Job shops that weld steel cabinets, frames and vessels in small batches can't find enough welders, and hand-held laser welding leaves uneven seams. They need a floor-standing six-axis robot arm for laser welding. It arrives with its welding head and filler-wire feed fitted.

The servo drives, safety relays and laser source stand in cabinets of their own, and two plug-in cables join the arm to the drives and relays. The laser's hose pack, with fibre, water and gas, comes from outside and is carried by the arm. The air holds spatter, fume and grinding dust. Cables that wear must be replaceable with the robot still on its anchors. If power fails, the arm must stay where it is and still know its position afterwards. An axis that overruns its range must be stopped before it damages cables or castings.

| Need | Target or limit |
|---|---|
| Payload at the flange | 6 kg, centred 150 mm ahead of it and 75 mm to one side |
| Reach, waist axis to wrist centre | 1,405 mm |
| Typical seam | straight, 500 mm across the front, 1.2 m out, 0.5 m up |
| Waist turn | at least 150° each way |
| Speed | first three axes 150°/s, wrist axes 300°/s |
| Repeatability | ±0.1 mm |
| Pull of the hose pack | 100 N |
| Mass with head and feeder | at most 180 kg |
| Protection | IP54 |
| Floor fixing | four M16 anchors on a 276 mm square |
| Tool flange | ISO 9409-1-40-4-M6 |
| Volume | 300 a year |
| Works cost without head, feeder and cabinets | at most €16,000 |

## Design

**What six kilograms do at full stretch**

The worst static case is the arm held out level. I estimate 18 kg for the lower arm, 17 for the elbow, 8 for the feeder, 9 for the forearm and 2 for the wrist. With the payload, the moment about the shoulder is 9.81 × (18×0.30 + 17×0.60 + 8×0.36 + 9×1.0 + 2×1.26 + 6×1.48), or about 380 N m. The elbow needs about 100 N m. At the bend axis the load's lever is √(260² + 75²) = 271 mm, so it asks for 16 N m, and about 17 with the wrist's own weight.

**Placing the axes**

The shoulder lies 175 mm ahead of the waist axis and 395 mm above the floor. The lower arm is 595 mm long and the forearm 625. The forearm runs 115 mm above the elbow axis, so the roll motor and its belt fit over the elbow's drive. Reach is 175 + 595 + √(625² + 115²) = 1,405 mm.

A forked lower arm would give the shoulder a second bearing. But the shoulder motor lies on the axis and reaches 192 mm out on the far side, so a second leg would have to pass outside it. I use one leg, carried by the reducer's own bearings. It stands beside the elbow, which keeps the forearm in the waist's middle plane.

**The wire feeder goes on the elbow**

On the turret, the feeder would push wire along the lower arm and round the moving elbow as well. Behind the elbow the path is shorter, and the feeder's weight partly balances the forearm. The price is range: a bolted stop ends the elbow's rise at 90°, before the box meets the harness. Full stretch needs only 80°, since the line from elbow to wrist already rises 10°. Reach is therefore kept.

**Six drives**

A planetary gearhead with 3 arc-minutes of play would move a tool 1.48 m away by 1.3 mm. I buy cycloidal reducers for the first three axes and light strain wave units for the wrist. Rated torque is the lesser of what the reducer bears and what the motor gives through it.

| Axis | Motor | Ratio | Static need | Rated |
|---|---|---|---|---|
| Waist | 1.5 kW | 110 | none from weight | 420 N m |
| Shoulder | 2 kW | 121 | 380 | 600 |
| Elbow | 1 kW | 120 | 100 | 200 |
| Roll | 400 W | 80 | 17 | 39 |
| Bend | 100 W | 80 | 17 | 18 |
| Twist | 100 W | 50 | 4.4 | 7 |

All six motors have spring-applied brakes and absolute encoders, backed up by lithium cells in the base.

At waist and elbow the motor stands beside the axis and drives through a pinion and wheel, which leaves the reducer's bore free for cables. The bend motor sits 144 mm behind its axis and drives by belt. On the axis, its 90 mm length outside the cheek would reach 143 mm from the forearm's middle; the covers end at 83.

**A closed box for the lower arm**

Take the waist's 420 N m as pure twist. The box is about 123 mm wide and 66 deep, with 7 mm walls, so the shear is 420,000 / (2 × 116 × 59 × 7) = 4.4 MPa away from its openings. An open channel with a loose lid would see about 110 MPa, too much for cast aluminium under repeated load. Between the joints the box stays closed but for two ovals of 60 × 120 mm at different heights in opposite walls, each in a wall thickened to 14. The stress round them, at the waist's peak of 1,200 N m, is still to be worked out.

Ten M10 screws hold the arm at the shoulder by friction: 10 × 37 kN × 0.15 × 0.039 m = 2,160 N m, against a peak of 1,500. The reducer's pilot centres the arm. A dowel clocks it, in a slot that points at the axis, because a second tight fit would fight the first.

**Iron below, aluminium above**

Base and turret are cast iron, where mass burdens no lifting motor. Lower arm, elbow housing, forearm with its side covers, and wrist body are aluminium A356; iron at the same walls would weigh about 2.6 times as much.

The cost aim decides the process. At 300 a year, sand patterns pay back and a set of steel dies doesn't. Sand asks for draft, generous radii and 3 mm of stock on machined faces. Flat covers, light brackets and the feeder box are laser-cut sheet, some of it bent. Gear case, elbow lid, feeder shelf, tool bracket and head plate are milled from aluminium. Hubs, tubes and flanges are turned. Gears are hobbed from 16MnCr5 and case-hardened. Motors, reducers, bearings, belts, seals, feeder and welding head are bought.

**Pointing the beam**

The bracket tilts the head 42° down. Along the seam the bend axis then works between about 36° and 48°, well away from straight, where roll and twist line up. A guide rod carries the fibre behind the head. A bent steel rest on the elbow holds the hose pack; 100 N on its tip, pulling in the worst direction, has a lever of 236 mm and gives 180 MPa at its front screws, against a yield of 235.

**Cables through the joints**

Outside cables would catch on work and collect spatter. Mine rise through the waist, loop over the shoulder in a closed sleeve, run inside the lower arm, and pass through the elbow and roll axes. Guard tubes keep them off the turning gears.

They twist: 165° over 372 mm at the waist, and 180° over 350 mm at the roll. Fine-stranded PTFE wires lie loose so that each twists by itself. The trunk is split into three harnesses with plugs between them. The first goes in through the connector box behind the base, so the anchors stay tight. Two sockets on that box, for power and signals, take the two cables from the cabinets.

**Ends of travel**

Polyurethane buffers stand just past the software limits at waist, shoulder and elbow. At the waist they sit on a mild steel block whose post bends in a run-away and is then renewed.

**Building it**

1. Bolt the waist reducer into the turret, and the turret to the base.
2. Add the shoulder drive and lower arm.
3. Build the elbow on the bench with its two drives, then bolt it on.
4. Add roll hub, forearm, wrist and tool flange.
5. Draw in the harnesses, then close the covers.
6. Fit feeder, hose rest and head, and zero the joints at their marks.

**Check against the brief**

- Payload: met statically at every axis but bend. There 17 of 18 N m isn't proof, as the wrist's weight and the gear's 70% efficiency are estimates. Both must be measured before release; if they fall short, bend needs a stronger motor. Duty at full acceleration is to be tested.
- Reach: met, 1,405 mm.
- Seam: met; the poses cover 600 mm.
- Waist: met, 165° each way.
- Speed: met by the gearing, 175, 175 and 185°/s, then 330, 360 and 600. All six motors then run above their rated 3,000 rpm, twist at its limit of 5,000, so speed with the full payload is to be tested.
- Repeatability: to be tested. Refitting the head may shift the nozzle by an estimated 0.17 mm, so the tool point is checked afterwards.
- Hose pull: met statically, with 180 of 235 MPa at the rest in the worst direction, and at most 123 of 420 N m at the waist, 485 of 600 at the shoulder and 146 of 200 at the elbow. Fatigue isn't shown: the rest's screw holes and gusset welds meet where it bends most. Its life under repeated pulls must be worked out, and its sheet thickened if that is too short.
- Mass: estimated at 157 kg, to be weighed.
- IP54: missed at the feeder box, whose seams and ports let dust and water in. Its front wall has no window, since an opening of 35 × 34 mm there would let in spatter as well. Before release, the box's seams and ports need seals; the feeder's heat is then to be checked. On the arm itself it is to be tested; gaskets, lip seals, glands and grommets serve it.
- Anchors and tool flange: met, with four 18 mm holes on a 276 mm square, and four M6 threads on a 40 mm circle round a 25 mm recess, on a 50 mm pilot.
- Volume: sand castings and laser-cut sheet suit 300 a year.
- Cost: not costed; quotes must be added up against the €16,000 before release. Sand casting, laser-cut sheet and bought drives serve it.
- Cable change on the anchors: provided for, to be tried on the first arm.
- Power failure: brakes and backed-up encoders serve it; to be tested.
- Overrun: missed at the wrist, where roll, bend and twist have no stops, only the controller's limits, and at the elbow, whose stops come too late when the shoulder leans back past 40° with the feeder on, or when the forearm is rolled. Before release, roll needs fixed stops just under 180° each way, twist at 100° each way, bend at 60° toward the guide rod and 130° away from it, the shoulder, with the feeder on, at 40° of backward lean, and the elbow at 80° downward. Each must have halted its axis by that angle, with any buffer squeezed; their strength and clearances are to be worked out. The model still lacks these stops, as well as the feeder box's seals. Buffers guard the first three axes elsewhere; their run-away case is to be tested.

Weak spots I accept: the harnesses are wear parts. The bend axis may go only 60° toward the guide rod, and only the controller holds that limit until bend has its stops. Twist gives up its turn beyond 100° each way, as the rod would otherwise swing round to the side where bend needs its 130°. With the feeder on, the elbow also rises less when the shoulder leans far back, until the shoulder's stop bars that lean. Some thick places in the aluminium castings need chills or a riser of their own.

design.py (build123d, millimetres) builds the pieces and their assembly, and ends with product, the parts list, where each made piece names the folder of its shop programs. Its other words: bodies: what moves as one, the first standing still; joins: how the copies of a body hold; joints: a tree, each at 0 in the pose drawn; couples: gears, screws, belts and cables; order: each copy with the way it comes from, and how far; show: about six seconds of the product at work; stands: false if it is held, hung or bolted down; mounted: what a wall, door or bench holds; yearly: how many are made in a year; spec: the ratings, loads, sizes and flows of such a product; drives: what moves each axis; tools: tool points with their payload; harnesses: wires and cables with their ends, holds and runs, cut to length. Part 1 of 5:

FILE: design.py
"""Six-axis laser welding arm: 6 kg payload, 1405 mm reach.

Each link's pieces are built round that link's own joint: base and turret on the floor under the waist axis,
the lower arm at the shoulder, the elbow pieces at the elbow, forearm and wrist at the wrist centre.
Motors, reducers and turned pieces are built along z.
"""
import math
from bisect import bisect
from collections import namedtuple
from functools import cache
from itertools import accumulate

from build123d import *


# ---------------------------------------------------------------- axes
SHOULDER_X, SHOULDER_Z = 175, 395
ARM_LENGTH = 595
ELBOW_OFFSET = 115
FOREARM_LENGTH = 625
FLANGE_REACH = 110
# The feeder box ends the elbow's rise at 90, on a stop of its own. With box and stop unbolted, the bare arm rises 170.
RANGES = {"waist": (-165, 165), "shoulder": (-75, 150), "elbow": (-90, 83), "roll": (-180, 180), "bend": (-60, 130), "twist": (-100, 100)}  # in all of bend's and twist's range the guide rod clears the forearm
# The controller also holds the elbow inside limits that depend on another joint.
# Rows: the other joint's angle, then the least and the greatest angle of this one; straight lines join the rows.
INTERLOCKS = {
    ("elbow", "shoulder"): [(-75, -48, 83), (-60, -75, 83), (-40, -90, 83), (150, -90, 83)],  # the feeder box clears the waist motor
    ("elbow", "roll"): [(-180, -90, 83), (-150, -90, 80), (-30, -90, 80), (0, -90, 83), (30, -90, 80), (150, -90, 80), (180, -90, 83)],  # the rolled forearm clears the shoulder
}

X, Y, Z = Vector(1, 0, 0), Vector(0, 1, 0), Vector(0, 0, 1)
FLOOR = Location()
SHOULDER = Pos(SHOULDER_X, 0, SHOULDER_Z)
ELBOW = SHOULDER * Pos(0, 0, ARM_LENGTH)
WRIST = ELBOW * Pos(FOREARM_LENGTH, 0, ELBOW_OFFSET)
FLANGE = WRIST * Pos(FLANGE_REACH, 0, 0)

# ---------------------------------------------------------------- shop sizes
DRAFT = 1.5
STOCK = 3  # on the machined faces of castings
LEAD_IN = 0.5
PLAY = 0.03  # off each made spigot
TIGHT = 0.02  # on each ground m5 journal of a bearing, and on the shank of a diamond pin
SLOT_PLAY, SLOT_TRAVEL = 0.04, 2  # across and along the slot of a dowel beside a pilot
BOND = 0.03  # in each seat where a bearing ring slides into retaining compound
WAIST_CORD, ELBOW_CORD, MOTOR_CORD, CORD_FITTED = 2, 1, 1.5, 0.8  # O-rings of the cable tubes and motors, and the share that their grooves leave them
GASKET, GASKET_FITTED = 1, 0.85
BACKLASH = 0.05  # off each gear's teeth
GAUGE, NOTCH_LENGTH = 6, 8  # at a joint's zero a gauge of this width enters a notch or hole on both sides of the joint
DRAIN_D, DRAIN_RING, DRAIN_CORD = 5, 6, 1.5  # the way of spent grease out of a cycloidal reducer, and the O-ring round it
Thread = namedtuple("Thread", "pitch clear head key counterbore")
METRIC = {3: Thread(0.5, 3.4, 5.5, 2.5, 6), 4: Thread(0.7, 4.5, 7, 3, 8), 5: Thread(0.8, 5.5, 8.5, 4, 9.5), 6: Thread(1, 6.6, 10, 5, 11),
          8: Thread(1.25, 9, 13, 6, 14), 10: Thread(1.5, 11, 16, 8, 17), 12: Thread(1.75, 13.5, 18, 10, 20)}

# ---------------------------------------------------------------- bought drives
Servo = namedtuple("Servo", "square flange pilot spigot circle screw screws shaft reach key stator body cap_d cap")
SERVO_2000 = Servo(130, 12, 110, 5, 145, 8, 4, 22, 48, 6, 134, 157, 84, 50)
SERVO_1500 = Servo(110, 12, 95, 5, 130, 8, 4, 19, 48, 6, 122, 150, 80, 20)
SERVO_1000 = Servo(80, 8, 70, 3, 90, 6, 4, 16, 31, 5, 120, 174, 44, 44)
SERVO_400 = Servo(60, 7, 50, 3, 70, 4, 4, 14, 30, 5, 70, 100, 54, 20)
SERVO_100 = Servo(40, 5, 30, 2.5, 46, 4, 2, 8, 24, 3, 56, 76, 36, 14)
# Heights count from the seat of the case's flange toward the output.
Reducer = namedtuple("Reducer", "pilot depth flange thick body top output face bore case_screws output_screws")
WAIST_UNIT = Reducer(182, 10, 222, 20, 182, 50, 150, 58, 58, (8, 10, 204), (8, 12, 118))
SHOULDER_UNIT = Reducer(150, 20, 183, 18, 148, 32, 128, 40, 0, (16, 8, 167), (10, 10, 78))
ELBOW_UNIT = Reducer(112, 10, 146, 14, 116, 44, 100, 50, 32, (16, 6, 133), (8, 8, 78))
ROLL_UNIT = Reducer(90, 27.5, 115, 9, 90, 17, 76, 21, 29, (12, 4, 102), (12, 4, 57))
BEND_UNIT = Reducer(50, 2, 79, 6, 63, 19, 38, 23, 0, (8, 3, 71), (6, 5, 27))
TWIST_UNIT = Reducer(38, 3, 73, 7, 56, 32, 44, 36, 0, (8, 4, 65), (8, 3, 36))
Mesh = namedtuple("Mesh", "module pinion wheel width hub screw circle ratio")  # ratio: of the reducer behind the wheel
WAIST_MESH = Mesh(2, 24, 81, 14, 70, 6, 88, 32.5)
ELBOW_MESH = Mesh(1.5, 22, 66, 10, 40, 4, 54, 40)
Ring = namedtuple("Ring", "bore outside width")
WAIST_BEARING, WAIST_SEAL = Ring(70, 90, 10), Ring(55, 72, 8)
SMALL_BEARING, ELBOW_SEAL = Ring(40, 52, 7), Ring(32, 45, 7)
ROLL_BEARING = Ring(95, 120, 13)
BEARING_FLOAT = 0.5  # behind a ring that finds its own place along the axis
WASHERS = {5: Ring(5.3, 10, 0.6), 8: Ring(8.4, 16, 1.6), 10: Ring(10.5, 20, 2)}  # captive on their screws: serrated on the earth screws, else plain and of 300 HV
Belt = namedtuple("Belt", "driver driven width centres teeth")  # HTD 3M
ROLL_BELT, BEND_BELT = Belt(30, 48, 9, 53.3, 75), Belt(24, 24, 6, 144, 120)
BELT_PITCH, BELT_LAND, BELT_BACK = 3, 0.38, 0.8
BELT_ROOM, PULLEY_FLANGE = 0.65, 1  # on each side of a belt
BUFFER_D, BUFFER_HEIGHT = 26, 28
WAIST_BUFFER_D, WAIST_BUFFER_HEIGHT = 12, 10
ELBOW_BUFFER_D, ELBOW_BUFFER_HEIGHT = 40, 30
OVERRUN, ELBOW_OVERRUN = 2, 0.5  # degrees from the end of a range to its buffer
TRUNK_D, ARM_BUNDLE_D, FOREARM_BUNDLE_D, WRIST_BUNDLE_D = 18, 14, 9, 6  # the harness, from the base out

# ---------------------------------------------------------------- base
DRUM_R, DRUM_TOP, DRUM_WALL = 153, 144, 8
ANCHOR_SQUARE, ANCHOR_HOLE, ANCHOR_SPOT = 276, 18, 32  # for M16 anchors
FOOT_TOP = 27
FOOT, FOOT_FLANK, FOOT_BLEND = (190, 32), (194, 106, 70), 14  # its nose and the hollow beside it: along and across a diagonal, and radius
BASE_PARTING = 12
DATUM_Y, DATUM_HALF = 159, 38  # a machined face to align the base by
BOX_REAR, BOX_STEP, BOX_HALF, BOX_TOP, BOX_NECK_TOP = -280, -204, 100, 144, 114
BOX_RAMP, BOX_PAD, BOX_PAD_TOP = 22, (-270, -214, -62, 62, 5), 147
BOX_MOUTH = (164, 102, 78)  # width, height, middle
DECK_UNDER, DECK_TOP = 70, 91
HATCH_D, HATCH_SEAT_D, HATCH_DEPTH, HATCH_SHEET = 210, 244, 6, 2
STOP_FOOT, STOP_SEAT, STOP_FOOT_TOP, STOP_FLOOR = (-172, -152, -45, 45, 7), 76, 96, 15  # the waist's stop block, keyed in a pocket
STOP_POST_HALF, STOP_ROOT_R, STOP_TOP, STOP_BUFFER_AT = 9, 6, 144, (-159.5, 137.5)
SADDLE_X, SADDLE_Y, SADDLE_Z, SADDLE_UNDER = -196, (-8, 28), 80, 52  # the strip that carries the base's clip, on a pad behind the box's mouth
WEEP_D, WEEP_GROOVE = 5, (10, 2)  # condensate leaves by a hole in the hatch and a groove in the sole
DRAIN_R, DRAIN_PAD_Y, DRAIN_Z = 67, 153, 78  # the waist's grease outlet
SOCKET_Y, POWER_SOCKET_Z, SIGNAL_SOCKET_Z = -36, 46, 110
BOARD_AT, BOARD_SIZE, BOARD_HOLES = (47, 71), (76, 62), (68, 54)
CELL_Y, CELL_PEGS = (20, 1.5), ((-23.25, 6), (23.25, -6))  # two AA holders

# ---------------------------------------------------------------- turret
WAIST_SEAT = 146
DISC_R, DISC_UNDER, DISC_TOP = 168, 147, 165
DISC_FLAT = 165.5  # a machined face over the base's datum
WAIST_LUG_R, WAIST_LUG_DEPTH = 154, 16
GEAR_DECK_R, GEAR_DECK_TOP = 116, 208
COWL_SEAT, COWL_HEIGHT, COWL_FOOT_D, COWL_D, COWL_MOUTH_D, COWL_LIP = 217, 95, 88, 60, 50, 2  # over the waist's tube
WAIST_MOTOR_ANGLE, WAIST_MOTOR_Z = 160, 210
SHOULDER_R, SHOULDER_MOUTH, SHOULDER_SEAT, SHOULDER_BACK, SHOULDER_MOTOR_Y = 100, -93, -62, -41, -15
MOTOR_PAD_HALF = 68
# Side outlines: x, z and corner radius.
WEB = [(-20, 158, 4), (128, 158, 4), (150, 262, 60), (225, 325, 10), (175, 380, 10), (84, 388, 10), (-20, 262, 40)]
COLUMN = [(48, 158, 4), (148, 158, 4), (152, 256, 40), (208, 312, 8), (204, 326, 8), (100, 326, 20), (48, 262, 30)]
HAUNCH = [(0, 159, 4), (124, 159, 4), (146, 284, 16), (66, 312, 50), (0, 280, 20)]
HORN = [(-24, 166, 8), (45, 158, 8), (100, 193, 16), (101, 252, 24), (60, 274, 40), (-24, 270, 8)]
STOP_LUG = [(88, 208, 7), (150, 218, 20), (194, 214, 6), (169, 263, 9), (88, 248, 7)]
HORN_ROOM = [(-40, 178, 6), (52, 176, 8), (90, 200, 8), (90, 246, 8), (58, 263, 20), (-40, 261, 6)]
COLUMN_ROOMS = [([(57, 212, 8), (139, 212, 8), (142, 260, 30), (197, 316, 4), (105, 316, 12), (57, 258, 20)], 72),
                ([(60, 215, 8), (123, 215, 8), (134, 280, 8), (82, 280, 10), (60, 254, 20)], 122)]  # and their depths
PILLAR_AT, PILLAR_R = (121, -58), 28  # the column's round corner
COLUMN_RIB, COLUMN_RIB_Y = [(128, 236, 4), (146, 236, 4), (152, 268, 40), (206, 310, 4), (128, 316, 4)], -72
COLUMN_BLEND = [(140, DISC_TOP - 2), (160, DISC_TOP - 1), (148.5, DISC_TOP, 9), (146, DISC_TOP + 20)]
HOUSING_PAD, HORN_BOSS = (-18, 18, SHOULDER_R - 8, SHOULDER_R + 4, 3), (9, 6)  # on top of the shoulder housing; radius and height of the boss on the horn
GUARD_R, GUARD_TOP, GUARD_ANGLES = 162, 246, (217, 264)
CABLE_BRACKET_Y, CABLE_BRACKET_X, CABLE_BRACKET_TOP = -41, (-68, 40), 346
CABLE_BRACKET_SHEET, TURRET_CLIP_Z, POST_STUD = 5, 332, 6

# ---------------------------------------------------------------- lower arm
# The outline runs round these circles (x, z, radius); a negative radius is a hollow.
ARM = [(0, 0, 72), (145, 165, -140), (135, 450, -130), (0, ARM_LENGTH, 56), (22, 452, 140), (-18, 120, 100), (-114, 3, -40)]
ARM_OUTER, ARM_END, ARM_PARTING, ARM_INNER, ARM_WALL, ARM_RIB = -165, -133, -104, -96, 7, 12
ARM_FLAT, ARM_SLANT = (130, 464), 13  # the flat outer face and the slant of its ends
ARM_RING_R, ARM_BOSS_R, SCOOP_BLEND = SHOULDER_R - 1, 54, 18
ARM_CAP_D, ARM_CAP = 100, 3
ARM_BUFFER_X, ARM_BUFFER_Y, ARM_BUFFER_Z = 38, -112, (162, 468)
BUFFER_BOSS = [(14, STOCK, 3), (19, -31, 22), (52, -35, 3), (52, -44, 3)]  # one side of a front buffer's boss, which blends into the arm: across, out, corner radius
HORN_LANDING = (38, 272.5)  # x and z where the rear buffer meets the turret
# The box stays closed but for two short ovals, one above the other in opposite walls, each in a wall of twice the thickness.
ARM_MIDDLE, ARM_OVAL, ARM_RIM = -57, (60, 120), 14
ARM_WINDOW_Z, HAND_HOLE_Z = 260, 380  # where the harness enters on the inner side, and the way to its plugs behind the outer panel
ARM_COVER, ARM_PANEL_HALF, ARM_PANEL_LIP = (94, 148), 52, 4
ARM_COVER_SHEET, GLAND_HOLE, GLAND_RISE, GLAND_LEAN = 2, 32.3, 25, 25  # the gland sits above the cover's middle, and looks down and back

# ---------------------------------------------------------------- elbow
SLAB = [(-148, 132, 16), (-18, 58, 55), (86, 58, 8), (86, 177, 5), (-148, 177, 5)]
SLAB_FAR = [(-148, 132, 10), (-57, 80, 14), (86, 80, 8), (86, 177, 5), (-148, 177, 5)]
SLAB_NEAR_Y, SLAB_FAR_Y, ELBOW_WALL, ELBOW_TOP = -90, 56, 5, 174
ELBOW_RING_R, ELBOW_RING_Y, ELBOW_SEAT = 79, -46, -6
ELBOW_LUG = (13, 30)  # half width and height of the lug that meets the arm's upper buffer
HEEL, HEEL_ALONG, HEEL_Y = (48, 5), 36, -59  # the pad under the slab that meets the elbow's stop: length and height, and its place
ELBOW_STOP, ELBOW_STOP_POST = (64, 44, 58), 16
ELBOW_ZERO_BLOCK, ELBOW_ZERO_Y = (61, 77, -9, 9), -63
BARREL_R, BARREL_FRONT, ROLL_SEAT = 73, 149, 115
GEAR_CASE_R, GEAR_CASE_FLANGE, GEAR_CASE_TOP, GEAR_CASE_HUB = 72.7, 16, 47, 58  # heights from the reducer's seat
COLLAR_D, COLLAR_HEIGHT = 50, 10  # on the gear case, round the mouth of the elbow's tube
ROLL_MOTOR_X, ROLL_MOTOR_ANGLE, LEDGE_Z = 51, 10, 164
LID_X, LID_THICK, LID_PAD, LID_PAD_TOP = (-146, 84), 5, (-144, 18, -65, 10), 192
LID_OPENING = [(-132, -74, 4), (59.5, -74, 4), (59.5, -24, 4), (78, -24, 4), (78, 40, 4), (-132, 40, 4)]  # it reaches over the roll's belt
SHELF, SHELF_THICK = (-240, -88, -65, 10), 15
PAD_X, PAD_HALF, PAD_TOP = (96, 144), 30, 191
REST, REST_WIDTH, REST_SHEET = [(102, 193), (167, 193), (167, 315), (334, 315)], 60, 4  # middle line of the upright bracket
STRAP_SLOT, STRAP_SLOT_X, STRAP_SLOT_Y = (5, 17), (205, 295), 20  # for the two straps of the hose pack
FEEDER_BOX_AT, FEEDER_SOCKET = (-238, 21), (40, 60)
FEEDER_BOX, FEEDER_SHOULDER, FEEDER_INSET = (250, 216, 200), 167, 14
TRAY_SHEET, HOOD_SHEET, DOOR_SEAM = 3, 1.5, -72
FEEDER_PORTS = [(-26, 143, 30), (26, 141, 40), (79, 139, 13)]  # y, z, diameter

# ---------------------------------------------------------------- forearm and wrist
HUB_FRONT, FOREARM_FLANGE, FOREARM_PILOT = -422, 12, 100
NECK = [(-412, 68, 25, 47, 24), (-378, 68, 26, 45, 24), (-320, 49, 27, 45, 26)]  # x, half width and its half height, half height and its half width
NECK_BLEND, NECK_BLEND_ROUND = [(-412, 46, 0), (-400, 29, 16), (-379, 26, 0)], [(0, 5), (BARREL_R, 5), (BARREL_R, 28, 30), (66, 48), (0, 48)]  # from the side, and about the roll axis
FOREARM_REAR, FOREARM_R, FOREARM_HALF = -325, 49, 62
FOREARM_ROOM_CORNER = 15  # the hollow follows the skin's round rear corners
FORK_HALF, FORK_ROOT, CHEEK_FLOOR, CHEEK_RIM = 40, -86, 53, 8.5
COVER_HEIGHT, COVER_LIP, COVER_BEVEL, COVER_WALL = 20, 5, 14, 3.5
COVER_SCREW_X = (-240, -173, -106, -39)
WRIST_R, WRIST_HALF, WRIST_NOSE_R, WRIST_NOSE, WRIST_TAIL = 45, 38, 37.5, 42, -58
ADAPTER_THICK, ADAPTER_SPIGOT = 14, 2
TOOL_PILOT, TOOL_RECESS, TOOL_CIRCLE = 50, 25, 40  # ISO 9409-1-40-4-M6

# ---------------------------------------------------------------- tool; the head's x runs along the beam, from the nozzle's tip
TOOL_ANGLE, TOOL_TIP = 42, (422, -123)
HEAD = Pos(TOOL_TIP[0], 0, TOOL_TIP[1]) * Rot(0, TOOL_ANGLE, 0)
BRACKET_WIDTH, BRACKET_THICK, BRACKET_FACE, BRACKET_END = 44, 12, -109, -356
HEAD_PLATE = (-404, -326, -42, 42)
HEAD_FOOT, HEAD_NOSE, FIBRE_AXIS = -99, -238, -67
HEAD_SOCKET = (-400, 32, -70)  # of the wobble motor
ROD_X, ROD_WIDTH, ROD_THICK = (-712, -406), 28, 10
EYE_D, EYE_BORE = 56, 42
NOZZLE_TUBE_D, NOZZLE_LENGTH = 19, 36


# ================================================================ planes, outlines and features
def frame(at, way, x=None):
    """A place whose z points along way."""
    return Location(Plane(Vector(at), x_dir=x or (Y if abs(way.X) > 0.99 else X - way * way.X), z_dir=way))


def side(y):
    """The plane at y on which outlines are (x, z); it looks toward -y."""
    return Plane.XZ.offset(-y)


def point(place, *at):
    return (place * Pos(*at)).position


def heading(place, way):
    return point(place, way) - place.position


def polar(r, angle):
    return r * math.cos(math.radians(angle)), r * math.sin(math.radians(angle))


def circle_of(count, d, start=0.0):
    return [polar(d / 2, start + k * 360 / count) for k in range(count)]


def box_corners(u0, u1, v0, v1, r=0):
    return [(u0, v0, r), (u1, v0, r), (u1, v1, r), (u0, v1, r)]


def joined(arcs):
    """The face inside arcs (start, middle, end) that straight lines join; a sharp corner has no middle."""
    edges = []
    for (start, middle, end), after in zip(arcs, arcs[1:] + arcs[:1]):
        if middle is not None:
            edges.append(Edge.make_three_point_arc(start, middle, end))
        if (after[0] - end).length > 1e-6:
            edges.append(Edge.make_line(end, after[0]))
    face = Face(Wire(edges))
    return face if face.normal_at().Z > 0 else joined([arc[::-1] for arc in arcs[::-1]])


def outline(corners):
    """A polygon of corners (u, v) or (u, v, radius)."""
    arcs = []
    for before, corner, after in zip(corners[-1:] + corners[:-1], corners, corners[1:] + corners[:1]):
        at, r = Vector(*corner[:2]), corner[2] if len(corner) > 2 else 0
        a, b = (Vector(*before[:2]) - at).normalized(), (Vector(*after[:2]) - at).normalized()
        half = math.radians(a.get_angle(b)) / 2
        arcs.append((at + a * r / math.tan(half), at + (a + b).normalized() * (r / math.sin(half) - r), at + b * r / math.tan(half)) if r else (at, None, at))
    return joined(arcs)


def rectangle(u0, u1, v0, v1, r=0):
    return outline(box_corners(u0, u1, v0, v1, r))


def disc(r, u=0, v=0):
    return Face(Wire.make_circle(r, Plane((u, v, 0))))


def wrapped(circles, inset=0):
    """The outline that runs anticlockwise round circles (u, v, radius), as a belt does."""
    wheels, normals = [(Vector(u, v), r - inset) for u, v, r in circles], []
    for (a, ra), (b, rb) in zip(wheels, wheels[1:] + wheels[:1]):
        normals.append(math.degrees(math.atan2(b.Y - a.Y, b.X - a.X) - math.acos((ra - rb) / (b - a).length)))
    arcs = []
    for (at, r), start, end in zip(wheels, normals[-1:] + normals, normals):
        turn = (end - start) % 360 - 360 * (r < 0)
        arcs.append(tuple(at + Vector(*polar(r, start + turn * share)) for share in (0, 0.5, 1)))
    return joined(arcs)


def strip(line, sheet):
    """The section of a sheet along its middle line, bent with an inside radius of one thickness."""
    at, left, right = [Vector(*p) for p in line], [], []
    ways = [(b - a).normalized() for a, b in zip(at, at[1:])]
    for p, a, b in zip(at, ways[:1] + ways, ways + ways[-1:]):
        out, turn = Z.cross(a + b) * (sheet / 2 / (1 + a.dot(b))), a.cross(b).Z
        radii = (0, 0) if abs(turn) < 1e-6 else (sheet, 2 * sheet) if turn > 0 else (2 * sheet, sheet)
        left.append((p.X + out.X, p.Y + out.Y, radii[0]))
        right.append((p.X - out.X, p.Y - out.Y, radii[1]))
    return outline(right + left[::-1])


def pad(plane, face, height, taper=0, edge=0):
    """An outline extruded from a plane, with draft and a rounded far edge."""
    way = plane.z_dir * math.copysign(1, height)
    with BuildPart() as block:
        extrude(plane * face, amount=abs(height), dir=way)
        if taper:
            draft([face for face in block.faces() if abs(face.normal_at().dot(way)) < 0.01], Plane(plane.origin, z_dir=way), taper)
        if edge:
            fillet(block.faces().sort_by(Axis((0, 0, 0), way))[-1].edges(), edge)
    return block.part.solid()


def spun(profile, place=FLOOR):
    """A profile of (radius, z) or (radius, z, corner radius), revolved about the z of a place."""
    return Solid.revolve(Plane.XZ * outline(profile), 360, Axis.Z).moved(place)


def rod(d, z0, z1, place=FLOOR, bore=0):
    return spun([(bore / 2, z0), (d / 2, z0), (d / 2, z1), (bore / 2, z1)], place)


def section(x, z0, z1, near, far, n):
    """A cross-section at x, drafted both ways from y = 0; n is 2 for an ellipse and 6 for nearly square."""
    middle, half, edges = (z0 + z1) / 2, (z1 - z0) / 2, []
    for reach in (near, far):
        lean = math.tan(math.radians(DRAFT)) * abs(reach)
        turns = [k * math.pi / 400 for k in range(401)]
        rise = [abs(math.sin(t)) ** (2 / n) if 0 < k < 400 else 0 for k, t in enumerate(turns)]
        fine = [Vector(x, reach * r, middle + (half - lean * r) * math.copysign(abs(math.cos(t)) ** (2 / n), math.cos(t))) for t, r in zip(turns, rise)]
        run = [0, *accumulate((b - a).length for a, b in zip(fine, fine[1:]))]
        spots = [(bisect(run, s := run[-1] * k / 16) - 1, s) for k in range(1, 16)]
        points = [fine[0], *(fine[i] + (fine[i + 1] - fine[i]) * ((s - run[i]) / (run[i + 1] - run[i])) for i, s in spots), fine[-1]]
        ways = [Vector(0, way * reach, -lean).normalized() * (run[-1] / 16) for way in (1, -1)]
        edges.append(Edge.make_spline(points, ways, parameters=list(range(17)), scale=False))
    return Wire(edges)


class Bore(namedtuple("Bore", "place steps")):
    """A stepped bore, sunk from a place against its z. Steps: (diameter, depth) or, for a seat, (diameter, depth, lead-in)."""

    def solid(self, stock=0, above=1):
        profile, top = [(0, above)], above
        for d, depth, *lead in self.steps:
            r, mouth = d / 2 - stock, min(top, 0)
            if lead and not stock:
                profile += [(r + lead[0], top)] * (top > 0) + [(r + lead[0], mouth), (r, mouth - lead[0])]
            else:
                profile.append((r, top))
            top = stock - depth
            profile.append((r, top))
        return spun(profile + [(0, top)], self.place)


class Bolts(namedtuple("Bolts", "place points m length grip sunk head through washer", defaults=(0, "ISO4762", 0, False))):
    """A set of screws. The place lies where the threads begin, its z toward the heads. grip: what they clamp;
    sunk: depth of their counterbores; through: the wall that the threads pass, if they aren't blind; washer: a captive one counts to the grip."""

    def moved(self, place):
        return self._replace(place=place * self.place)

    def places(self, z=0):
        return [self.place * Pos(u, v, z) for u, v in self.points]

    def tap_depth(self):
        return self.through or math.ceil(self.length - self.grip + 1.5 * METRIC[self.m].pitch)

    def drill_depth(self):
        return self.tap_depth() + 2 * METRIC[self.m].pitch

    def tapped(self):
        r, core, tap, drill = self.m / 2, (self.m - METRIC[self.m].pitch) / 2, self.tap_depth(), self.drill_depth()
        end = [(r, -tap - 1), (0, -tap - 1)] if self.through else [(r, -tap), (core, -tap), (core, -drill), (0, -drill - core * math.tan(math.radians(20)))]
        return [spun([(0, 0.2), (r, 0.2), *end], place) for place in self.places()]

    def seat(self):
        """The diameter of the counterbores, and the height of their floors."""
        return (WASHERS[self.m].outside + 1, self.grip - WASHERS[self.m].width) if self.washer else (METRIC[self.m].counterbore, self.grip)

    def clear(self, under=1):
        r, (wide, floor), top = METRIC[self.m].clear / 2, self.seat(), self.grip + self.sunk + 0.5
        if self.head == "ISO10642":
            mouth = [(r, self.grip - 1.12 * self.m + r), (1.12 * self.m + 0.5, top)]
        else:
            mouth = [(r, floor), (wide / 2, floor), (wide / 2, top)] if self.sunk else [(r, top)]
        return [spun([(0, -under), (r, -under), *mouth, (0, top)], place) for place in self.places()]

    def threads(self):
        return [thread(self.m, place.position, point(place, 0, 0, -self.tap_depth())) for place in self.places()]


class Dowels(namedtuple("Dowels", "place points d length proud")):
    """A set of dowels. The place lies on the face that they are pressed into; proud: how far they stand out, along its z."""

    def moved(self, place):
        return self._replace(place=place * self.place)

    def places(self, z=0):
        return [self.place * Pos(u, v, z) for u, v in self.points]

    def mate(self):
        """The same dowels, seen from the piece that slides onto them."""
        return self._replace(place=self.place * Rot(180, 0, 0), points=[(u, -v) for u, v in self.points], proud=self.length - self.proud)

    def first(self):
        return self._replace(points=self.points[:1])

    def diamond_place(self):
        """The seat of a pair's second pin, which is pressed in with its lands square to the line between the two."""
        (u0, v0), (u1, v1) = self.points
        return self.places(-DIAMOND_SEAT[1])[1] * Rot(0, 0, math.degrees(math.atan2(v1 - v0, u1 - u0)) - 90)

    def ream_depth(self):
        return self.length - self.proud + 0.5

    def drill_depth(self):
        return self.ream_depth() + 1

    def reamed(self):
        return [rod(self.d, -self.ream_depth(), 0.2, place) + drilled(self.d - 0.2, self.drill_depth(), place) for place in self.places()]

    def reamed_in_jig(self):
        return [drilled(self.d, self.drill_depth(), place, 118) for place in self.places()]

    def slot_floors(self):
        """Slots that point at the pilot's axis: the pilot alone centres the piece, and their flanks clock it."""
        return [place * Rot(0, 0, math.degrees(math.atan2(v, u))) * slot(0, 0, self.d + SLOT_PLAY, SLOT_TRAVEL) for place, (u, v) in zip(self.places(-self.ream_depth()), self.points)]

    def slotted(self):
        return [Solid.extrude(floor, heading(self.place, Z) * (self.ream_depth() + 0.2)) for floor in self.slot_floors()]


def drilled(d, depth, place, tip=140):
    return spun([(0, 0.2), (d / 2, 0.2), (d / 2, -depth), (0, -depth - d / 2 / math.tan(math.radians(tip / 2)))], place)


def slot(u, v, d, travel, along_v=False):
    du, dv = (0, travel / 2) if along_v else (travel / 2, 0)
    return wrapped([(u - du, v - dv, d / 2), (u + du, v + dv, d / 2)])


def zero_notch(place):
    """Sunk from a place against its z, and open along its x."""
    return pad(Plane(place).offset(-NOTCH_LENGTH), slot(GAUGE, 0, GAUGE, 2 * GAUGE), NOTCH_LENGTH + STOCK)


def drain_seat(place):
    """The recess of the O-ring where a grease outlet crosses a bolted face."""
    return Bore(place, [(DRAIN_RING + 2 * DRAIN_CORD, CORD_FITTED * DRAIN_CORD)])


def thread(m, start, end, male=False, pitch=None):
    return {"male": male, "d": m, "pitch": pitch or METRIC[m].pitch, "from": list(start), "to": list(end)}


def gear_face(module, teeth):
    """Involute spur teeth of 20 degrees, one of them along x."""
    pitch = module * teeth / 2
    base, root, tip = pitch * math.cos(math.radians(20)), pitch - 1.25 * module, pitch + 1.05 * module

    def half(r):
        unrolled = [math.tan(a) - a for a in (math.radians(20), math.acos(min(base / r, 1)))]
        return math.degrees((math.pi * module / 2 - BACKLASH) / (2 * pitch) + unrolled[0] - unrolled[1])

    arcs, low = [], max(base, root)
    for k in range(teeth):
        for way in (-1, 1):
            foot, *flank = [Vector(*polar(r, k * 360 / teeth + way * half(r))) for r in (root, low, pitch, tip)]
            arcs += ([(foot, None, foot)] * (base > root) + [tuple(flank[::-way])])[::-way]
    return joined(arcs)


def centres(mesh):
    return mesh.module * (mesh.pinion + mesh.wheel) / 2


# ================================================================ where the drives sit, each in its link's frame
WHEEL_GAP = 6  # from a reducer's case to the wheel on its centre gear
WAIST_DRIVE = frame((0, 0, WAIST_SEAT), -Z, Vector(*polar(1, WAIST_MOTOR_ANGLE)))
WAIST_WHEEL = WAIST_DRIVE * Pos(0, 0, -WAIST_UNIT.depth - WHEEL_GAP) * Rot(180, 0, 0)
WAIST_MOTOR = WAIST_DRIVE * Pos(centres(WAIST_MESH), 0, WAIST_SEAT - WAIST_MOTOR_Z) * Rot(0, 0, 90)
WAIST_ROTOR = WAIST_MOTOR * Rot(0, 0, 180 / WAIST_MESH.pinion)
SHOULDER_DRIVE = frame((SHOULDER_X, SHOULDER_SEAT, SHOULDER_Z), -Y)
SHOULDER_MOTOR = frame((SHOULDER_X, SHOULDER_MOTOR_Y, SHOULDER_Z), -Y, -Z)
ELBOW_DRIVE = frame((0, ELBOW_SEAT, 0), -Y, -X)
GEAR_CASE = ELBOW_DRIVE * Rot(180, 0, 0)
ELBOW_WHEEL = GEAR_CASE * Pos(0, 0, ELBOW_UNIT.depth + WHEEL_GAP)
ELBOW_MOTOR = ELBOW_DRIVE * Pos(centres(ELBOW_MESH), 0, -GEAR_CASE_TOP) * Rot(0, 0, -90)
ROLL_DRIVE = frame((ROLL_SEAT, 0, ELBOW_OFFSET), X)
ROLL_HUB = ROLL_DRIVE * Pos(0, 0, ROLL_UNIT.face)
ROLL_MOTOR_Y, ROLL_MOTOR_RISE = polar(ROLL_BELT.centres, 180 - ROLL_MOTOR_ANGLE)
ROLL_MOTOR = frame((ROLL_MOTOR_X, ROLL_MOTOR_Y, ELBOW_OFFSET + ROLL_MOTOR_RISE), X)
ROLL_INPUT_END, ROLL_PULLEY_SEAT = -33.5, 7
ROLL_BELT_X = ROLL_SEAT + ROLL_INPUT_END - ROLL_PULLEY_SEAT
HUB_LENGTH = FOREARM_LENGTH + HUB_FRONT - ROLL_SEAT - ROLL_UNIT.face
BEND_DRIVE = frame((0, -CHEEK_FLOOR - BEND_UNIT.thick, 0), Y)
BEND_MOTOR = frame((-BEND_BELT.centres, -CHEEK_FLOOR, 0), -Y, -X)
BEND_BELT_Y = -72.5
TRUNNION = frame((0, CHEEK_FLOOR, 0), Y)
NOSE = frame((WRIST_NOSE, 0, 0), X)
TWIST_MOTOR = NOSE * Pos(0, 0, -ADAPTER_SPIGOT)
TWIST_DRIVE = NOSE * Pos(0, 0, ADAPTER_THICK)
TOOL_FLANGE = TWIST_DRIVE * Pos(0, 0, TWIST_UNIT.face)
FLANGE_THICK = FLANGE_REACH - WRIST_NOSE - ADAPTER_THICK - TWIST_UNIT.face
PLATE_SHEET = 4
CONNECTOR_PLATE = frame((BOX_REAR - GASKET_FITTED, 0, 0), -X, Z)  # its x is up, its y is y
FEEDER_PLACE = Pos(*FEEDER_BOX_AT, LID_PAD_TOP + SHELF_THICK)
CHANNEL_ANGLE = 22.5  # the cable's way through the arm's upper end, from upright


def case_bolts(unit, length, grip=None, from_output=True):
    count, m, circle = unit.case_screws
    place = FLOOR if from_output else Pos(0, 0, unit.thick) * Rot(180, 0, 0)
    return Bolts(place, circle_of(count, circle, 180 / count), m, length, grip or unit.thick)


def output_bolts(unit, length, grip, sunk=0, start=0.0):
    count, m, circle = unit.output_screws
    return Bolts(Pos(0, 0, unit.face), circle_of(count, circle, start), m, length, grip, sunk)


def output_dowel(unit, r, angle, size):
    """Clocks a link on its reducer, and keeps it from slipping round in a crash."""
    return Dowels(Pos(0, 0, unit.face), [polar(r, angle)], *size)


def motor_bolts(servo, place, length, through=0):
    return Bolts(place * Rot(180, 0, 0), circle_of(servo.screws, servo.circle, 45), servo.screw, length, servo.flange, through=through)


def motor_seat(servo, depth):
    """The steps of a sealed motor's bore: the O-ring's groove and the pilot's seat."""
    return [(servo.pilot + 2.8 * MOTOR_CORD, CORD_FITTED * MOTOR_CORD), (servo.pilot, depth, 0.3)]


def wheel_bolts(mesh, length):
    return Bolts(FLOOR, circle_of(6, mesh.circle), mesh.screw, length, mesh.width - mesh.screw - 0.5, mesh.screw + 0.5, through=mesh.screw + 4)


def grid(us, vs):
    return [(u, v) for u in us for v in vs]


def panel_reach(u, inset):
    """From the middle of the arm's flat outer face to so far short of a slanted end, at u from the middle line."""
    return (ARM_FLAT[1] - ARM_FLAT[0]) / 2 - inset - u * math.tan(math.radians(ARM_SLANT))


def clip_centre(d):
    """Where the bundle lies in a P-clip, from the clip's screw."""
    return Vector(d / 2 + 9, 0, d / 2 + 2)


# ================================================================ screws
# Cap screws are class 12.9. All screws, set screws and nuts, but for the earth screws, go in with medium threadlocker, and plugs with thread sealant.
BUTTON, COUNTERSUNK = "ISO7380", "ISO10642"
# base
WAIST_OUTPUT_BOLTS = output_bolts(WAIST_UNIT, 35, WAIST_SEAT - WAIST_UNIT.face - DECK_UNDER, start=2.5)
WAIST_TUBE_BOLTS = Bolts(frame((0, 0, 0), -Z), circle_of(4, 74, 45), 5, 14, 5)
HATCH_BOLTS = Bolts(frame((0, 0, HATCH_DEPTH), -Z), circle_of(6, 228, 30), 5, 10, HATCH_SHEET + GASKET_FITTED, head=BUTTON, through=8)
PLATE_BOLTS = Bolts(frame((BOX_REAR, 0, 0), -X, Z), grid((20, 136), (-88, 18, 88)), 5, 12, PLATE_SHEET + GASKET_FITTED)
SOCKET_BOLTS = Bolts(Pos(0, 0, PLATE_SHEET), [(z + u, SOCKET_Y + v) for z in (POWER_SOCKET_Z, SIGNAL_SOCKET_Z) for u, v in grid((-16, 16), (-41.5, 41.5))], 4, 10, 5, through=PLATE_SHEET)
BOARD_POINTS = grid(*[(at - pitch / 2, at + pitch / 2) for at, pitch in zip(BOARD_AT[::-1], BOARD_HOLES)])
BOARD_STANDOFF, BOARD_THICK = 12, 1.6
STANDOFF_BOLTS = Bolts(FLOOR, BOARD_POINTS, 3, 8, PLATE_SHEET)
BOARD_BOLTS = Bolts(Pos(0, 0, -BOARD_STANDOFF) * Rot(180, 0, 0), [(u, -v) for u, v in BOARD_POINTS], 3, 6, BOARD_THICK)
BASE_CLIP = frame((-88, clip_centre(TRUNK_D).X, SADDLE_UNDER), -Z, -Y)
SADDLE_BOLTS = Bolts(frame((SADDLE_X, sum(SADDLE_Y) / 2, SADDLE_Z), -X), [(-10, 0), (10, 0)], 5, 12, PLATE_SHEET)
EARTH_BOLT = Bolts(frame((SADDLE_X, -34, SADDLE_Z), -X), [(0, 0)], 5, 8, 1.6, washer=True)  # over a ring terminal 1 thick
PLATE_EARTH = EARTH_BOLT._replace(place=Pos(BOX_MOUTH[2], -6) * Rot(180, 0, 0), through=PLATE_SHEET)
SCREEN_EARTH = PLATE_EARTH.moved(Pos(0, -60))
SITE_EARTH = EARTH_BOLT._replace(place=frame((0, DRAIN_PAD_Y, 50), Y), grip=0.6)  # outside, for the site's bonding lead
STOP_BOLTS = Bolts(Pos(0, 0, STOP_SEAT), grid([sum(STOP_FOOT[:2]) / 2], (-32, 32)), 10, 35, STOP_FOOT_TOP - STOP_SEAT, through=STOP_FLOOR)
WAIST_BUFFERS = [Bolts(frame((STOP_BUFFER_AT[0], way * STOP_POST_HALF, STOP_BUFFER_AT[1]), Y * way), [(0, 0)], 4, 8, 0, through=2 * STOP_POST_HALF) for way in (-1, 1)]
# turret
WAIST_CASE_BOLTS = case_bolts(WAIST_UNIT, 35)
WAIST_WHEEL_BOLTS = wheel_bolts(WAIST_MESH, 16)
WAIST_MOTOR_BOLTS = motor_bolts(SERVO_1500, WAIST_MOTOR, 25)
SHOULDER_CASE_BOLTS = case_bolts(SHOULDER_UNIT, 30)
SHOULDER_MOTOR_BOLTS = motor_bolts(SERVO_2000, SHOULDER_MOTOR, 25)
CABLE_BRACKET_BOLTS = Bolts(Pos(0, 0, WAIST_MOTOR_Z), [(-59, -66), (-39, -66)], 6, 14, CABLE_BRACKET_SHEET)
COWL_BOLTS = Bolts(FLOOR, circle_of(4, 76, 45), 4, 12, 5)
COWL_PLACE = Pos(0, 0, COWL_SEAT)
TURRET_EARTH = EARTH_BOLT._replace(place=SHOULDER * frame((1 - MOTOR_PAD_HALF, -24, -38), -X))
SHOULDER_CLIP = SHOULDER * frame((1 - MOTOR_PAD_HALF, -24, 40), -X)
TURRET_POST = frame((clip_centre(TRUNK_D).X, CABLE_BRACKET_Y, TURRET_CLIP_Z), Y, -X)
TURRET_POST_LENGTH = 30
TURRET_CLIP = TURRET_POST * Pos(0, 0, TURRET_POST_LENGTH)
# lower arm
# On hardened washers: the M10 at 55 N m and the M8 at 27 N m press the casting with 170 MPa, and hold 2160 and 940 N m by friction.
SHOULDER_OUTPUT_BOLTS = output_bolts(SHOULDER_UNIT, 35, 17.5, 10.5)._replace(washer=True)
ELBOW_OUTPUT_HOLES = output_bolts(ELBOW_UNIT, 35, 23, 51, 90 - CHANNEL_ANGLE)._replace(washer=True)
ELBOW_OUTPUT_BOLTS = ELBOW_OUTPUT_HOLES._replace(points=ELBOW_OUTPUT_HOLES.points[1:])  # the cable passes in place of the first
ELBOW_TUBE_BOLTS = Bolts(frame((0, 0, 0), -Z), circle_of(3, 46), 3, 8, 3, head=COUNTERSUNK)
ELBOW_TUBE_THREADS = ELBOW_TUBE_BOLTS._replace(place=ELBOW_OUTPUT_HOLES.place)
ARM_CAPS = [frame((0, ARM_END, 0), -Y, Vector(1, 0, 2)), frame((0, ARM_END, ARM_LENGTH), -Y) * Rot(0, 0, -CHANNEL_ANGLE)]
ARM_CAP_BOLTS = Bolts(Pos(0, 0, -ARM_CAP), [(-22, 0), (22, 0)], 3, 8, ARM_CAP, head=COUNTERSUNK)
ARM_COVER_BOLTS = Bolts(frame((ARM_MIDDLE, ARM_INNER, ARM_WINDOW_Z), Y), grid((-41, 41), (-62, 0, 62)), 4, 8, ARM_COVER_SHEET, head=BUTTON)
ARM_PANEL_PLACE = frame((ARM_MIDDLE, ARM_OUTER + ARM_CAP, sum(ARM_FLAT) / 2), -Y)
ARM_PANEL_BOLTS = Bolts(FLOOR, [(u, way * panel_reach(u, 14)) for u, way in grid((-44, 44), (-1, 0, 1))], 3, 8, ARM_CAP, head=COUNTERSUNK)
REAR_BUFFER = Rot(0, OVERRUN - RANGES["shoulder"][0], 0) * SHOULDER.inverse() * frame((HORN_LANDING[0], ARM_BUFFER_Y, HORN_LANDING[1] + BUFFER_HEIGHT), -Z, Y)
ARM_BUFFERS = [Bolts(place, [(0, 0)], 8, 10, 0) for place in (*[frame((ARM_BUFFER_X, ARM_BUFFER_Y, z), X) for z in ARM_BUFFER_Z], REAR_BUFFER)]
SLAB_SLOPE = Vector(SLAB[1][0] - SLAB[0][0], 0, SLAB[1][1] - SLAB[0][1]).normalized()
ELBOW_HEEL = frame((SLAB[0][0], HEEL_Y, SLAB[0][1]), Y.cross(SLAB_SLOPE), SLAB_SLOPE) * Pos(HEEL_ALONG, 0, HEEL[1])
HEEL_LANDING = Pos(0, 0, ARM_LENGTH) * Rot(0, RANGES["elbow"][0] - ELBOW_OVERRUN, 0) * ELBOW_HEEL
ELBOW_STOP_PLACE = frame(point(HEEL_LANDING, 0, 0, ELBOW_BUFFER_HEIGHT) + Y * (ARM_INNER - HEEL_Y), Y, heading(HEEL_LANDING, Z))
ELBOW_STOP_BOLTS = Bolts(FLOOR, [(27, 0), (51, 0)], 10, 35, 22, through=ARM_RIM)
ELBOW_BUFFER = Bolts(frame((0, 0, HEEL_Y - ARM_INNER), -X), [(0, 0)], 8, 10, 0, through=ELBOW_STOP_POST)
ARM_GLAND = ARM_COVER_BOLTS.place * Pos(0, -GLAND_RISE, ARM_COVER_SHEET) * Rot(0, 0, 90 + GLAND_LEAN)
ARM_POST_Y = -112
INNER_CLIP = frame((-66, ARM_POST_Y, 425), -Y) * Rot(0, 0, -6)
ARM_EARTH = EARTH_BOLT._replace(place=frame((-75, ARM_POST_Y, 398), -Y))
# elbow
ELBOW_CASE_HOLES = case_bolts(ELBOW_UNIT, 40, ELBOW_UNIT.thick + GEAR_CASE_FLANGE, False)._replace(points=circle_of(*ELBOW_UNIT.case_screws[::2]))
ELBOW_CASE_BOLTS = ELBOW_CASE_HOLES._replace(points=ELBOW_CASE_HOLES.points[2:-1])  # none under the motor
ELBOW_WHEEL_BOLTS = wheel_bolts(ELBOW_MESH, 12)
ELBOW_MOTOR_BOLTS = motor_bolts(SERVO_1000, GEAR_CASE.inverse() * ELBOW_MOTOR, 20)
ROLL_CASE_BOLTS = case_bolts(ROLL_UNIT, 16)
ROLL_OUTPUT_BOLTS = output_bolts(ROLL_UNIT, 25, 19)
ROLL_PULLEY_BOLTS = Bolts(Pos(0, 0, ROLL_INPUT_END) * Rot(180, 0, 0), circle_of(6, 35.5), 3, 18, ROLL_PULLEY_SEAT + ROLL_BELT.width / 2 + BELT_ROOM + PULLEY_FLANGE, through=5.6)
ROLL_SLEEVE_BOLTS = Bolts(Pos(0, 0, ROLL_OUTPUT_BOLTS.grip), circle_of(3, 39), 3, 8, 3)
HUB_JACKS = Bolts(frame((0, 0, 0), -Z), circle_of(2, 68, 105), 5, 25, 0, through=ROLL_OUTPUT_BOLTS.grip)  # two screws in these threads push the hub off the reducer
ROLL_MOTOR_BOLTS = motor_bolts(SERVO_400, ROLL_MOTOR, 12, PLATE_SHEET)
ROLL_BRACKET_BOLTS = Bolts(Pos(0, 0, LEDGE_Z), [(69, -62), (69, -36)], 5, 12, PLATE_SHEET, through=14)
LID_BOLTS = Bolts(Pos(0, 0, ELBOW_TOP), grid((-103, -44, 15, 74), (-82, 48)), 5, 12, LID_THICK, head=COUNTERSUNK)  # all clear of the feeder box
# Takes an eye bolt DIN 580 M12 (340 kg), over the centre of mass with all joints at zero; a set screw closes it in use.
LIFTING_THREAD = Bolts(Pos(0, 0, LID_PAD_TOP), [(-62, -7)], 12, 12, 0, through=LID_PAD_TOP - ELBOW_TOP)

SHELF_BOLTS = Bolts(Pos(0, 0, LID_PAD_TOP), grid((-130, -100), (-52, -3)), 8, 16, 6, 9)
REST_BOLTS = Bolts(Pos(0, 0, PAD_TOP), grid((110, 132), (-21, 21)), 5, 12, REST_SHEET)
FEEDER_SOLE, BUSH_D, BUSH_FLANGE, BUSH_HOLE = 4, 8, 1.5, 8.4  # plate and bushes insulate the feeder
TRAY_BOLTS = Bolts(FLOOR, grid((10, 88), (-76, -21)), 6, 14, TRAY_SHEET, through=SHELF_THICK)
FEEDER_BOLTS = Bolts(Pos(0, 0, TRAY_SHEET + FEEDER_SOLE) * Rot(180, 0, 0), grid((-60, 60), (-4, -80)), 6, 16, TRAY_SHEET + FEEDER_SOLE + BUSH_FLANGE, through=10)
HOOD_TOP_BOLTS = Bolts(Pos(0, 0, FEEDER_BOX[2] - HOOD_SHEET), grid([-112], (-30, 60)), 3, 6, HOOD_SHEET, head=BUTTON, through=TRAY_SHEET)
DOOR_BOLTS, HOOD_BOLTS = [Bolts(frame((0, way * (FEEDER_BOX[1] / 2 - HOOD_SHEET), 14), Y * way), [(-95, 0), (95, 0)], 3, 6, HOOD_SHEET, head=BUTTON, through=TRAY_SHEET) for way in (-1, 1)]
HINGES = [Pos(x, DOOR_SEAM, FEEDER_BOX[2]) for x in (-90, 90)]
HINGE_BOLTS = Bolts(FLOOR, grid((-13, 13), (-10, 10)), 3, 8, 2, head=BUTTON)  # with nuts inside
ELBOW_PAD_Y = SLAB_FAR_Y + 4
ELBOW_POST, ELBOW_POST_LENGTH = frame((clip_centre(ARM_BUNDLE_D).X, ELBOW_PAD_Y, 104), Y, -X), 40
ELBOW_CLIP = ELBOW_POST * Pos(0, 0, ELBOW_POST_LENGTH)
GLAND, GLAND_THREAD = frame((-96, ELBOW_PAD_Y, 138), Y), 32  # split: the plugs pass its thread's hole, and it closes round the harness after them
ROLL_CLIP = frame((10, clip_centre(FOREARM_BUNDLE_D).X, ELBOW_OFFSET - clip_centre(FOREARM_BUNDLE_D).Z), Z, -Y)
ELBOW_EARTH = EARTH_BOLT._replace(place=Pos(-20, 20, 96))
# forearm and wrist
FOREARM_BOLTS = Bolts(frame((HUB_FRONT, 0, 0), X), [polar(65, up + a) for up in (90, 270) for a in (-33, -11, 11, 33)], 6, 25, FOREARM_FLANGE)
BEND_CASE_BOLTS = case_bolts(BEND_UNIT, 12, from_output=False)
BEND_OUTPUT_BOLTS = output_bolts(BEND_UNIT, 14, 7, 6)
BEND_MOTOR_BOLTS = motor_bolts(SERVO_100, BEND_MOTOR, 10, PLATE_SHEET)
BEND_PLATE_BOLTS = Bolts(BEND_MOTOR, grid((-20, 20), (-32, 32)), 4, 10, PLATE_SHEET, through=8)
TRUNNION_BOLTS = Bolts(FLOOR, circle_of(4, 66, 45), 4, 10, 4)
COVER_RIM = FOREARM_R - 4.5
COVER_BOLTS = Bolts(FLOOR, grid(COVER_SCREW_X, (-COVER_RIM, COVER_RIM)) + [(FOREARM_REAR + 4.5, 0), (COVER_RIM, 0)], 3, 10, 4 + GASKET_FITTED)
COVER_FACES = [frame((0, way * FOREARM_HALF, 0), Y * way) for way in (-1, 1)]
FOREARM_CLIP = frame((-270, -8, 15), Y, -Z)
CHEEK_CLIP = frame((-100, CHEEK_FLOOR, 13), Y, -Z)
FOREARM_EARTH = EARTH_BOLT._replace(place=frame((-78, CHEEK_FLOOR, -20), Y))
TWIST_MOTOR_BOLTS = motor_bolts(SERVO_100, Pos(0, 0, -ADAPTER_SPIGOT), 12)
TWIST_CASE_BOLTS = case_bolts(TWIST_UNIT, 30, TWIST_UNIT.thick + ADAPTER_THICK)
TWIST_PORTS = [Bolts(frame((0, way * WRIST_NOSE_R, 6), Y * way), [(0, 0)], 6, 6, 0) for way in (-1, 1)]  # grease goes in below, and air and old grease out above
TWIST_PORT_D, TWIST_PORT_DEPTH = 5, 24
TWIST_OUTPUT_BOLTS = output_bolts(TWIST_UNIT, 16, 10, 8, 22.5)
# tool
TOOL_BOLTS = Bolts(frame((0, 0, 0), X), circle_of(4, TOOL_CIRCLE, 45), 6, 14, BRACKET_THICK - 6, 6)
HEAD_BOLTS = Bolts(frame((0, 0, HEAD_FOOT), -Z), grid((-380, -336), (-33, 33)), 5, 12, 4.5, 5.5)
HEAD_PLATE_BOLTS = Bolts(Pos(0, 0, BRACKET_FACE), grid((-392, -366), (-12, 12)), 5, 14, 4.5, 5.5, through=BRACKET_THICK)
ROD_BOLTS = Bolts(Pos(0, 0, BRACKET_FACE), [(-428, 0), (-414, 0)], 5, 20, ROD_THICK, head=COUNTERSUNK, through=BRACKET_THICK)
EYE_BOLTS = Bolts(Pos(0, 0, BRACKET_FACE + ROD_THICK), [(-690, 0), (-664, 0)], 4, 12, 4, head=COUNTERSUNK, through=ROD_THICK)

# ================================================================ dowels, grease ways and zero marks
LARGE_DOWEL, DOWEL, SMALL_DOWEL = (10, 24, 10), (6, 16, 7), (4, 10, 4)  # ISO 2338 m6 in H7: diameter, length, and what stands out
WAIST_DOWEL, SHOULDER_DOWEL, ELBOW_DOWEL = output_dowel(WAIST_UNIT, 59, 250, LARGE_DOWEL), output_dowel(SHOULDER_UNIT, 54, 90, LARGE_DOWEL), output_dowel(ELBOW_UNIT, 39, 270, LARGE_DOWEL)
ROLL_DOWEL, BEND_DOWEL, TWIST_DOWEL = output_dowel(ROLL_UNIT, 32, 15, SMALL_DOWEL), output_dowel(BEND_UNIT, 14.5, 90, SMALL_DOWEL), output_dowel(TWIST_UNIT, 17, 270, SMALL_DOWEL)
FOREARM_DOWEL = Dowels(FOREARM_BOLTS.place, [(61, 0)], *DOWEL)
TOOL_DOWEL = Dowels(TOOL_BOLTS.place, [(0, TOOL_CIRCLE / 2)], *DOWEL)
BRACKET_DOWELS = Dowels(frame((0, 0, BRACKET_FACE), -Z), [(-398, 0), (-362, 0)], *SMALL_DOWEL)
HEAD_DOWELS = Dowels(Pos(0, 0, HEAD_FOOT), grid([-358], (-33, 33)), *SMALL_DOWEL)
# Of each of these two pairs the first is a round dowel, which places the piece, and the second a diamond pin, which only clocks it.
DIAMOND_D, DIAMOND_LAND, DIAMOND_FLANK = 3.95, 1, 30  # over its two lands, their width, and the angle of the flanks behind them
DIAMOND_COLLAR, DIAMOND_SEAT = (6, 1.5), (6.5, 1.7)  # its collar, and the counterbore in which the other piece shuts it in
# Fresh grease goes in on the motor's side of each cycloidal reducer, and pushes the old through the gears and out at the output's face.
WAIST_INLET = Bolts(Pos(0, 0, WAIST_MOTOR_Z), [(0, 74)], 8, 8, 0, through=31)
SHOULDER_INLET = Bolts(SHOULDER * Pos(0, -24, MOTOR_PAD_HALF - 1), [(0, 0)], 8, 8, 0, through=12)
ELBOW_INLET = Bolts(Pos(0, 0, GEAR_CASE_TOP), [(-20, -37)], 8, 8, 0, through=18)
WAIST_OUTLET = Bolts(frame((0, DRAIN_PAD_Y, DRAIN_Z), Y), [(0, 0)], 8, 8, 0)
WAIST_DRAIN = Pos(0, DRAIN_R, WAIST_SEAT - WAIST_UNIT.face)
SHOULDER_DRAIN, ELBOW_DRAIN = frame((0, 0, SHOULDER_UNIT.face), -Z), frame((42, 0, ELBOW_UNIT.face), -Z)
# Each pair: the mark on the link before the joint, and that on the link after it; at the elbow the other way round. The waist has its two datum faces.
SHOULDER_ZERO = SHOULDER * frame((ARM_RING_R, SHOULDER_MOUTH, 0), -Y), frame((ARM_RING_R, ARM_INNER, 0), Y)
ELBOW_ZERO = frame((ELBOW_ZERO_BLOCK[1], ELBOW_ZERO_Y, 0), X), Dowels(frame((ARM_BOSS_R + 1, ELBOW_ZERO_Y, ARM_LENGTH), X), [(0, 0)], GAUGE, NOTCH_LENGTH, 0)
ROLL_NOTCH = Rot(0, 0, 195) * Pos(BARREL_R, 0, ROLL_BEARING.width)
ROLL_ZERO = ROLL_HUB * ROLL_NOTCH, ROLL_NOTCH * frame((0, 0, 1), -Z)
BEND_ZERO = frame((0, FORK_HALF + GAUGE, WRIST_R - GAUGE + NOTCH_LENGTH), Z, -Y), frame((0, WRIST_HALF, WRIST_R - GAUGE / 2), Y, Z)
TWIST_ZERO = Pos(WRIST_NOSE_R, 0, ADAPTER_THICK), Pos(28.5, 0, FLANGE_THICK - 7)


def clip_bolt(place, through=0):
    return Bolts(place, [(0, 0)], 5, 10, 2, through=through)


# ================================================================ base
BASE_SEAT = Bore(Pos(0, 0, DECK_TOP), [(WAIST_UNIT.output, DECK_TOP - WAIST_SEAT + WAIST_UNIT.face, LEAD_IN)])
BASE_TUBE_BORE = Bore(frame((0, 0, DECK_UNDER), -Z), [(WAIST_UNIT.bore + 1, 28, 1)])  # the tube is centred in the reducer, and clears the deck
HATCH_SEAT = Bore(frame((0, 0, 0), -Z), [(HATCH_SEAT_D, HATCH_DEPTH)])
ANCHORS = grid(*[(-ANCHOR_SQUARE / 2, ANCHOR_SQUARE / 2)] * 2)
DRAIN_PAD_FACE = (40, DRAIN_Z + 13)
SADDLE_FACE = (-54, 54, SADDLE_Z - 20, SADDLE_Z + 12)
DRAIN_WAYS = [(DRAIN_D, WAIST_DRAIN.position.Z - DRAIN_Z, WAIST_DRAIN), (6.5, DRAIN_PAD_Y - DRAIN_R + 3, WAIST_OUTLET.place)]  # diameter, depth, mouth


@cache
def base_skin():
    parting, top = Plane.XY.offset(BASE_PARTING), DRUM_TOP + STOCK
    rim, (nose, nose_r), (along, across, hollow) = DRUM_R - 3, FOOT, FOOT_FLANK
    foot = [(0, 0, rim), (along, -across, -hollow), (nose, 0, nose_r), (along, across, -hollow)]
    feet, tread = [(*tuple(Vector(u, v).rotate(Axis.Z, 45 + 90 * k))[:2], r) for k in range(4) for u, v, r in foot], FOOT_TOP + 1.6
    flank = [(BOX_REAR - STOCK - 3, BOX_HALF, 6), (-118, BOX_HALF, 20), (-90, 118)]
    box = pad(parting, outline(flank + [(x, -y, *r) for x, y, *r in flank[::-1]]), BOX_TOP, 1)
    box -= pad(side(150), outline([(-300, BOX_TOP), (BOX_STEP, BOX_TOP, 8), (BOX_STEP + BOX_RAMP, BOX_NECK_TOP, 12), (0, BOX_NECK_TOP), (0, 200), (-300, 200)]), 300)
    box = box.fillet(4, [edge for edge in box.edges() if edge.bounding_box().min.Z > BOX_NECK_TOP - 1 and edge.bounding_box().size.X > 1])
    with BuildPart() as skin:
        add(pad(parting, wrapped(feet), tread - BASE_PARTING, 3, 4))
        add(pad(parting, wrapped(feet), -BASE_PARTING - STOCK, DRAFT))
        add([pad(parting, rectangle(-DATUM_HALF, DATUM_HALF, 144, DATUM_Y + STOCK, 2), reach, DRAFT) for reach in (10, -BASE_PARTING - STOCK)])
        # the drum with its well and the reducer's boss, and its blends into the feet
        add(spun([(0, -STOCK), (DRUM_R, -STOCK), (DRUM_R + 0.5, BASE_PARTING), (rim, top), (rim - DRUM_WALL + 1, top),
                  (rim - DRUM_WALL - 1, DECK_TOP - 5, 6), (86, DECK_TOP - 5, 3), (85, DECK_TOP + STOCK), (0, DECK_TOP + STOCK)]))
        blend = [(rim - 4, tread - 1), (DRUM_R + 2 * FOOT_BLEND, tread - 1), (DRUM_R, tread, FOOT_BLEND), (rim, tread + 2 * FOOT_BLEND)]
        add(spun(blend) & pad(parting, wrapped(feet, 4.5), 60, 3))
        # the box runs down a ramp into its neck, and that into the drum
        add([box - rod(2 * rim - 8, 20, top), pad(Plane.XY.offset(BOX_TOP - 1), rectangle(*BOX_PAD), BOX_PAD_TOP - BOX_TOP + 1, 3, 2)])
        add(pad(parting, rectangle(-14, 14, 146, DRAIN_PAD_Y + STOCK, 2), DRAIN_Z + 12 - BASE_PARTING, 1, 0.5))  # for grease outlet and earth screw
    return skin.part
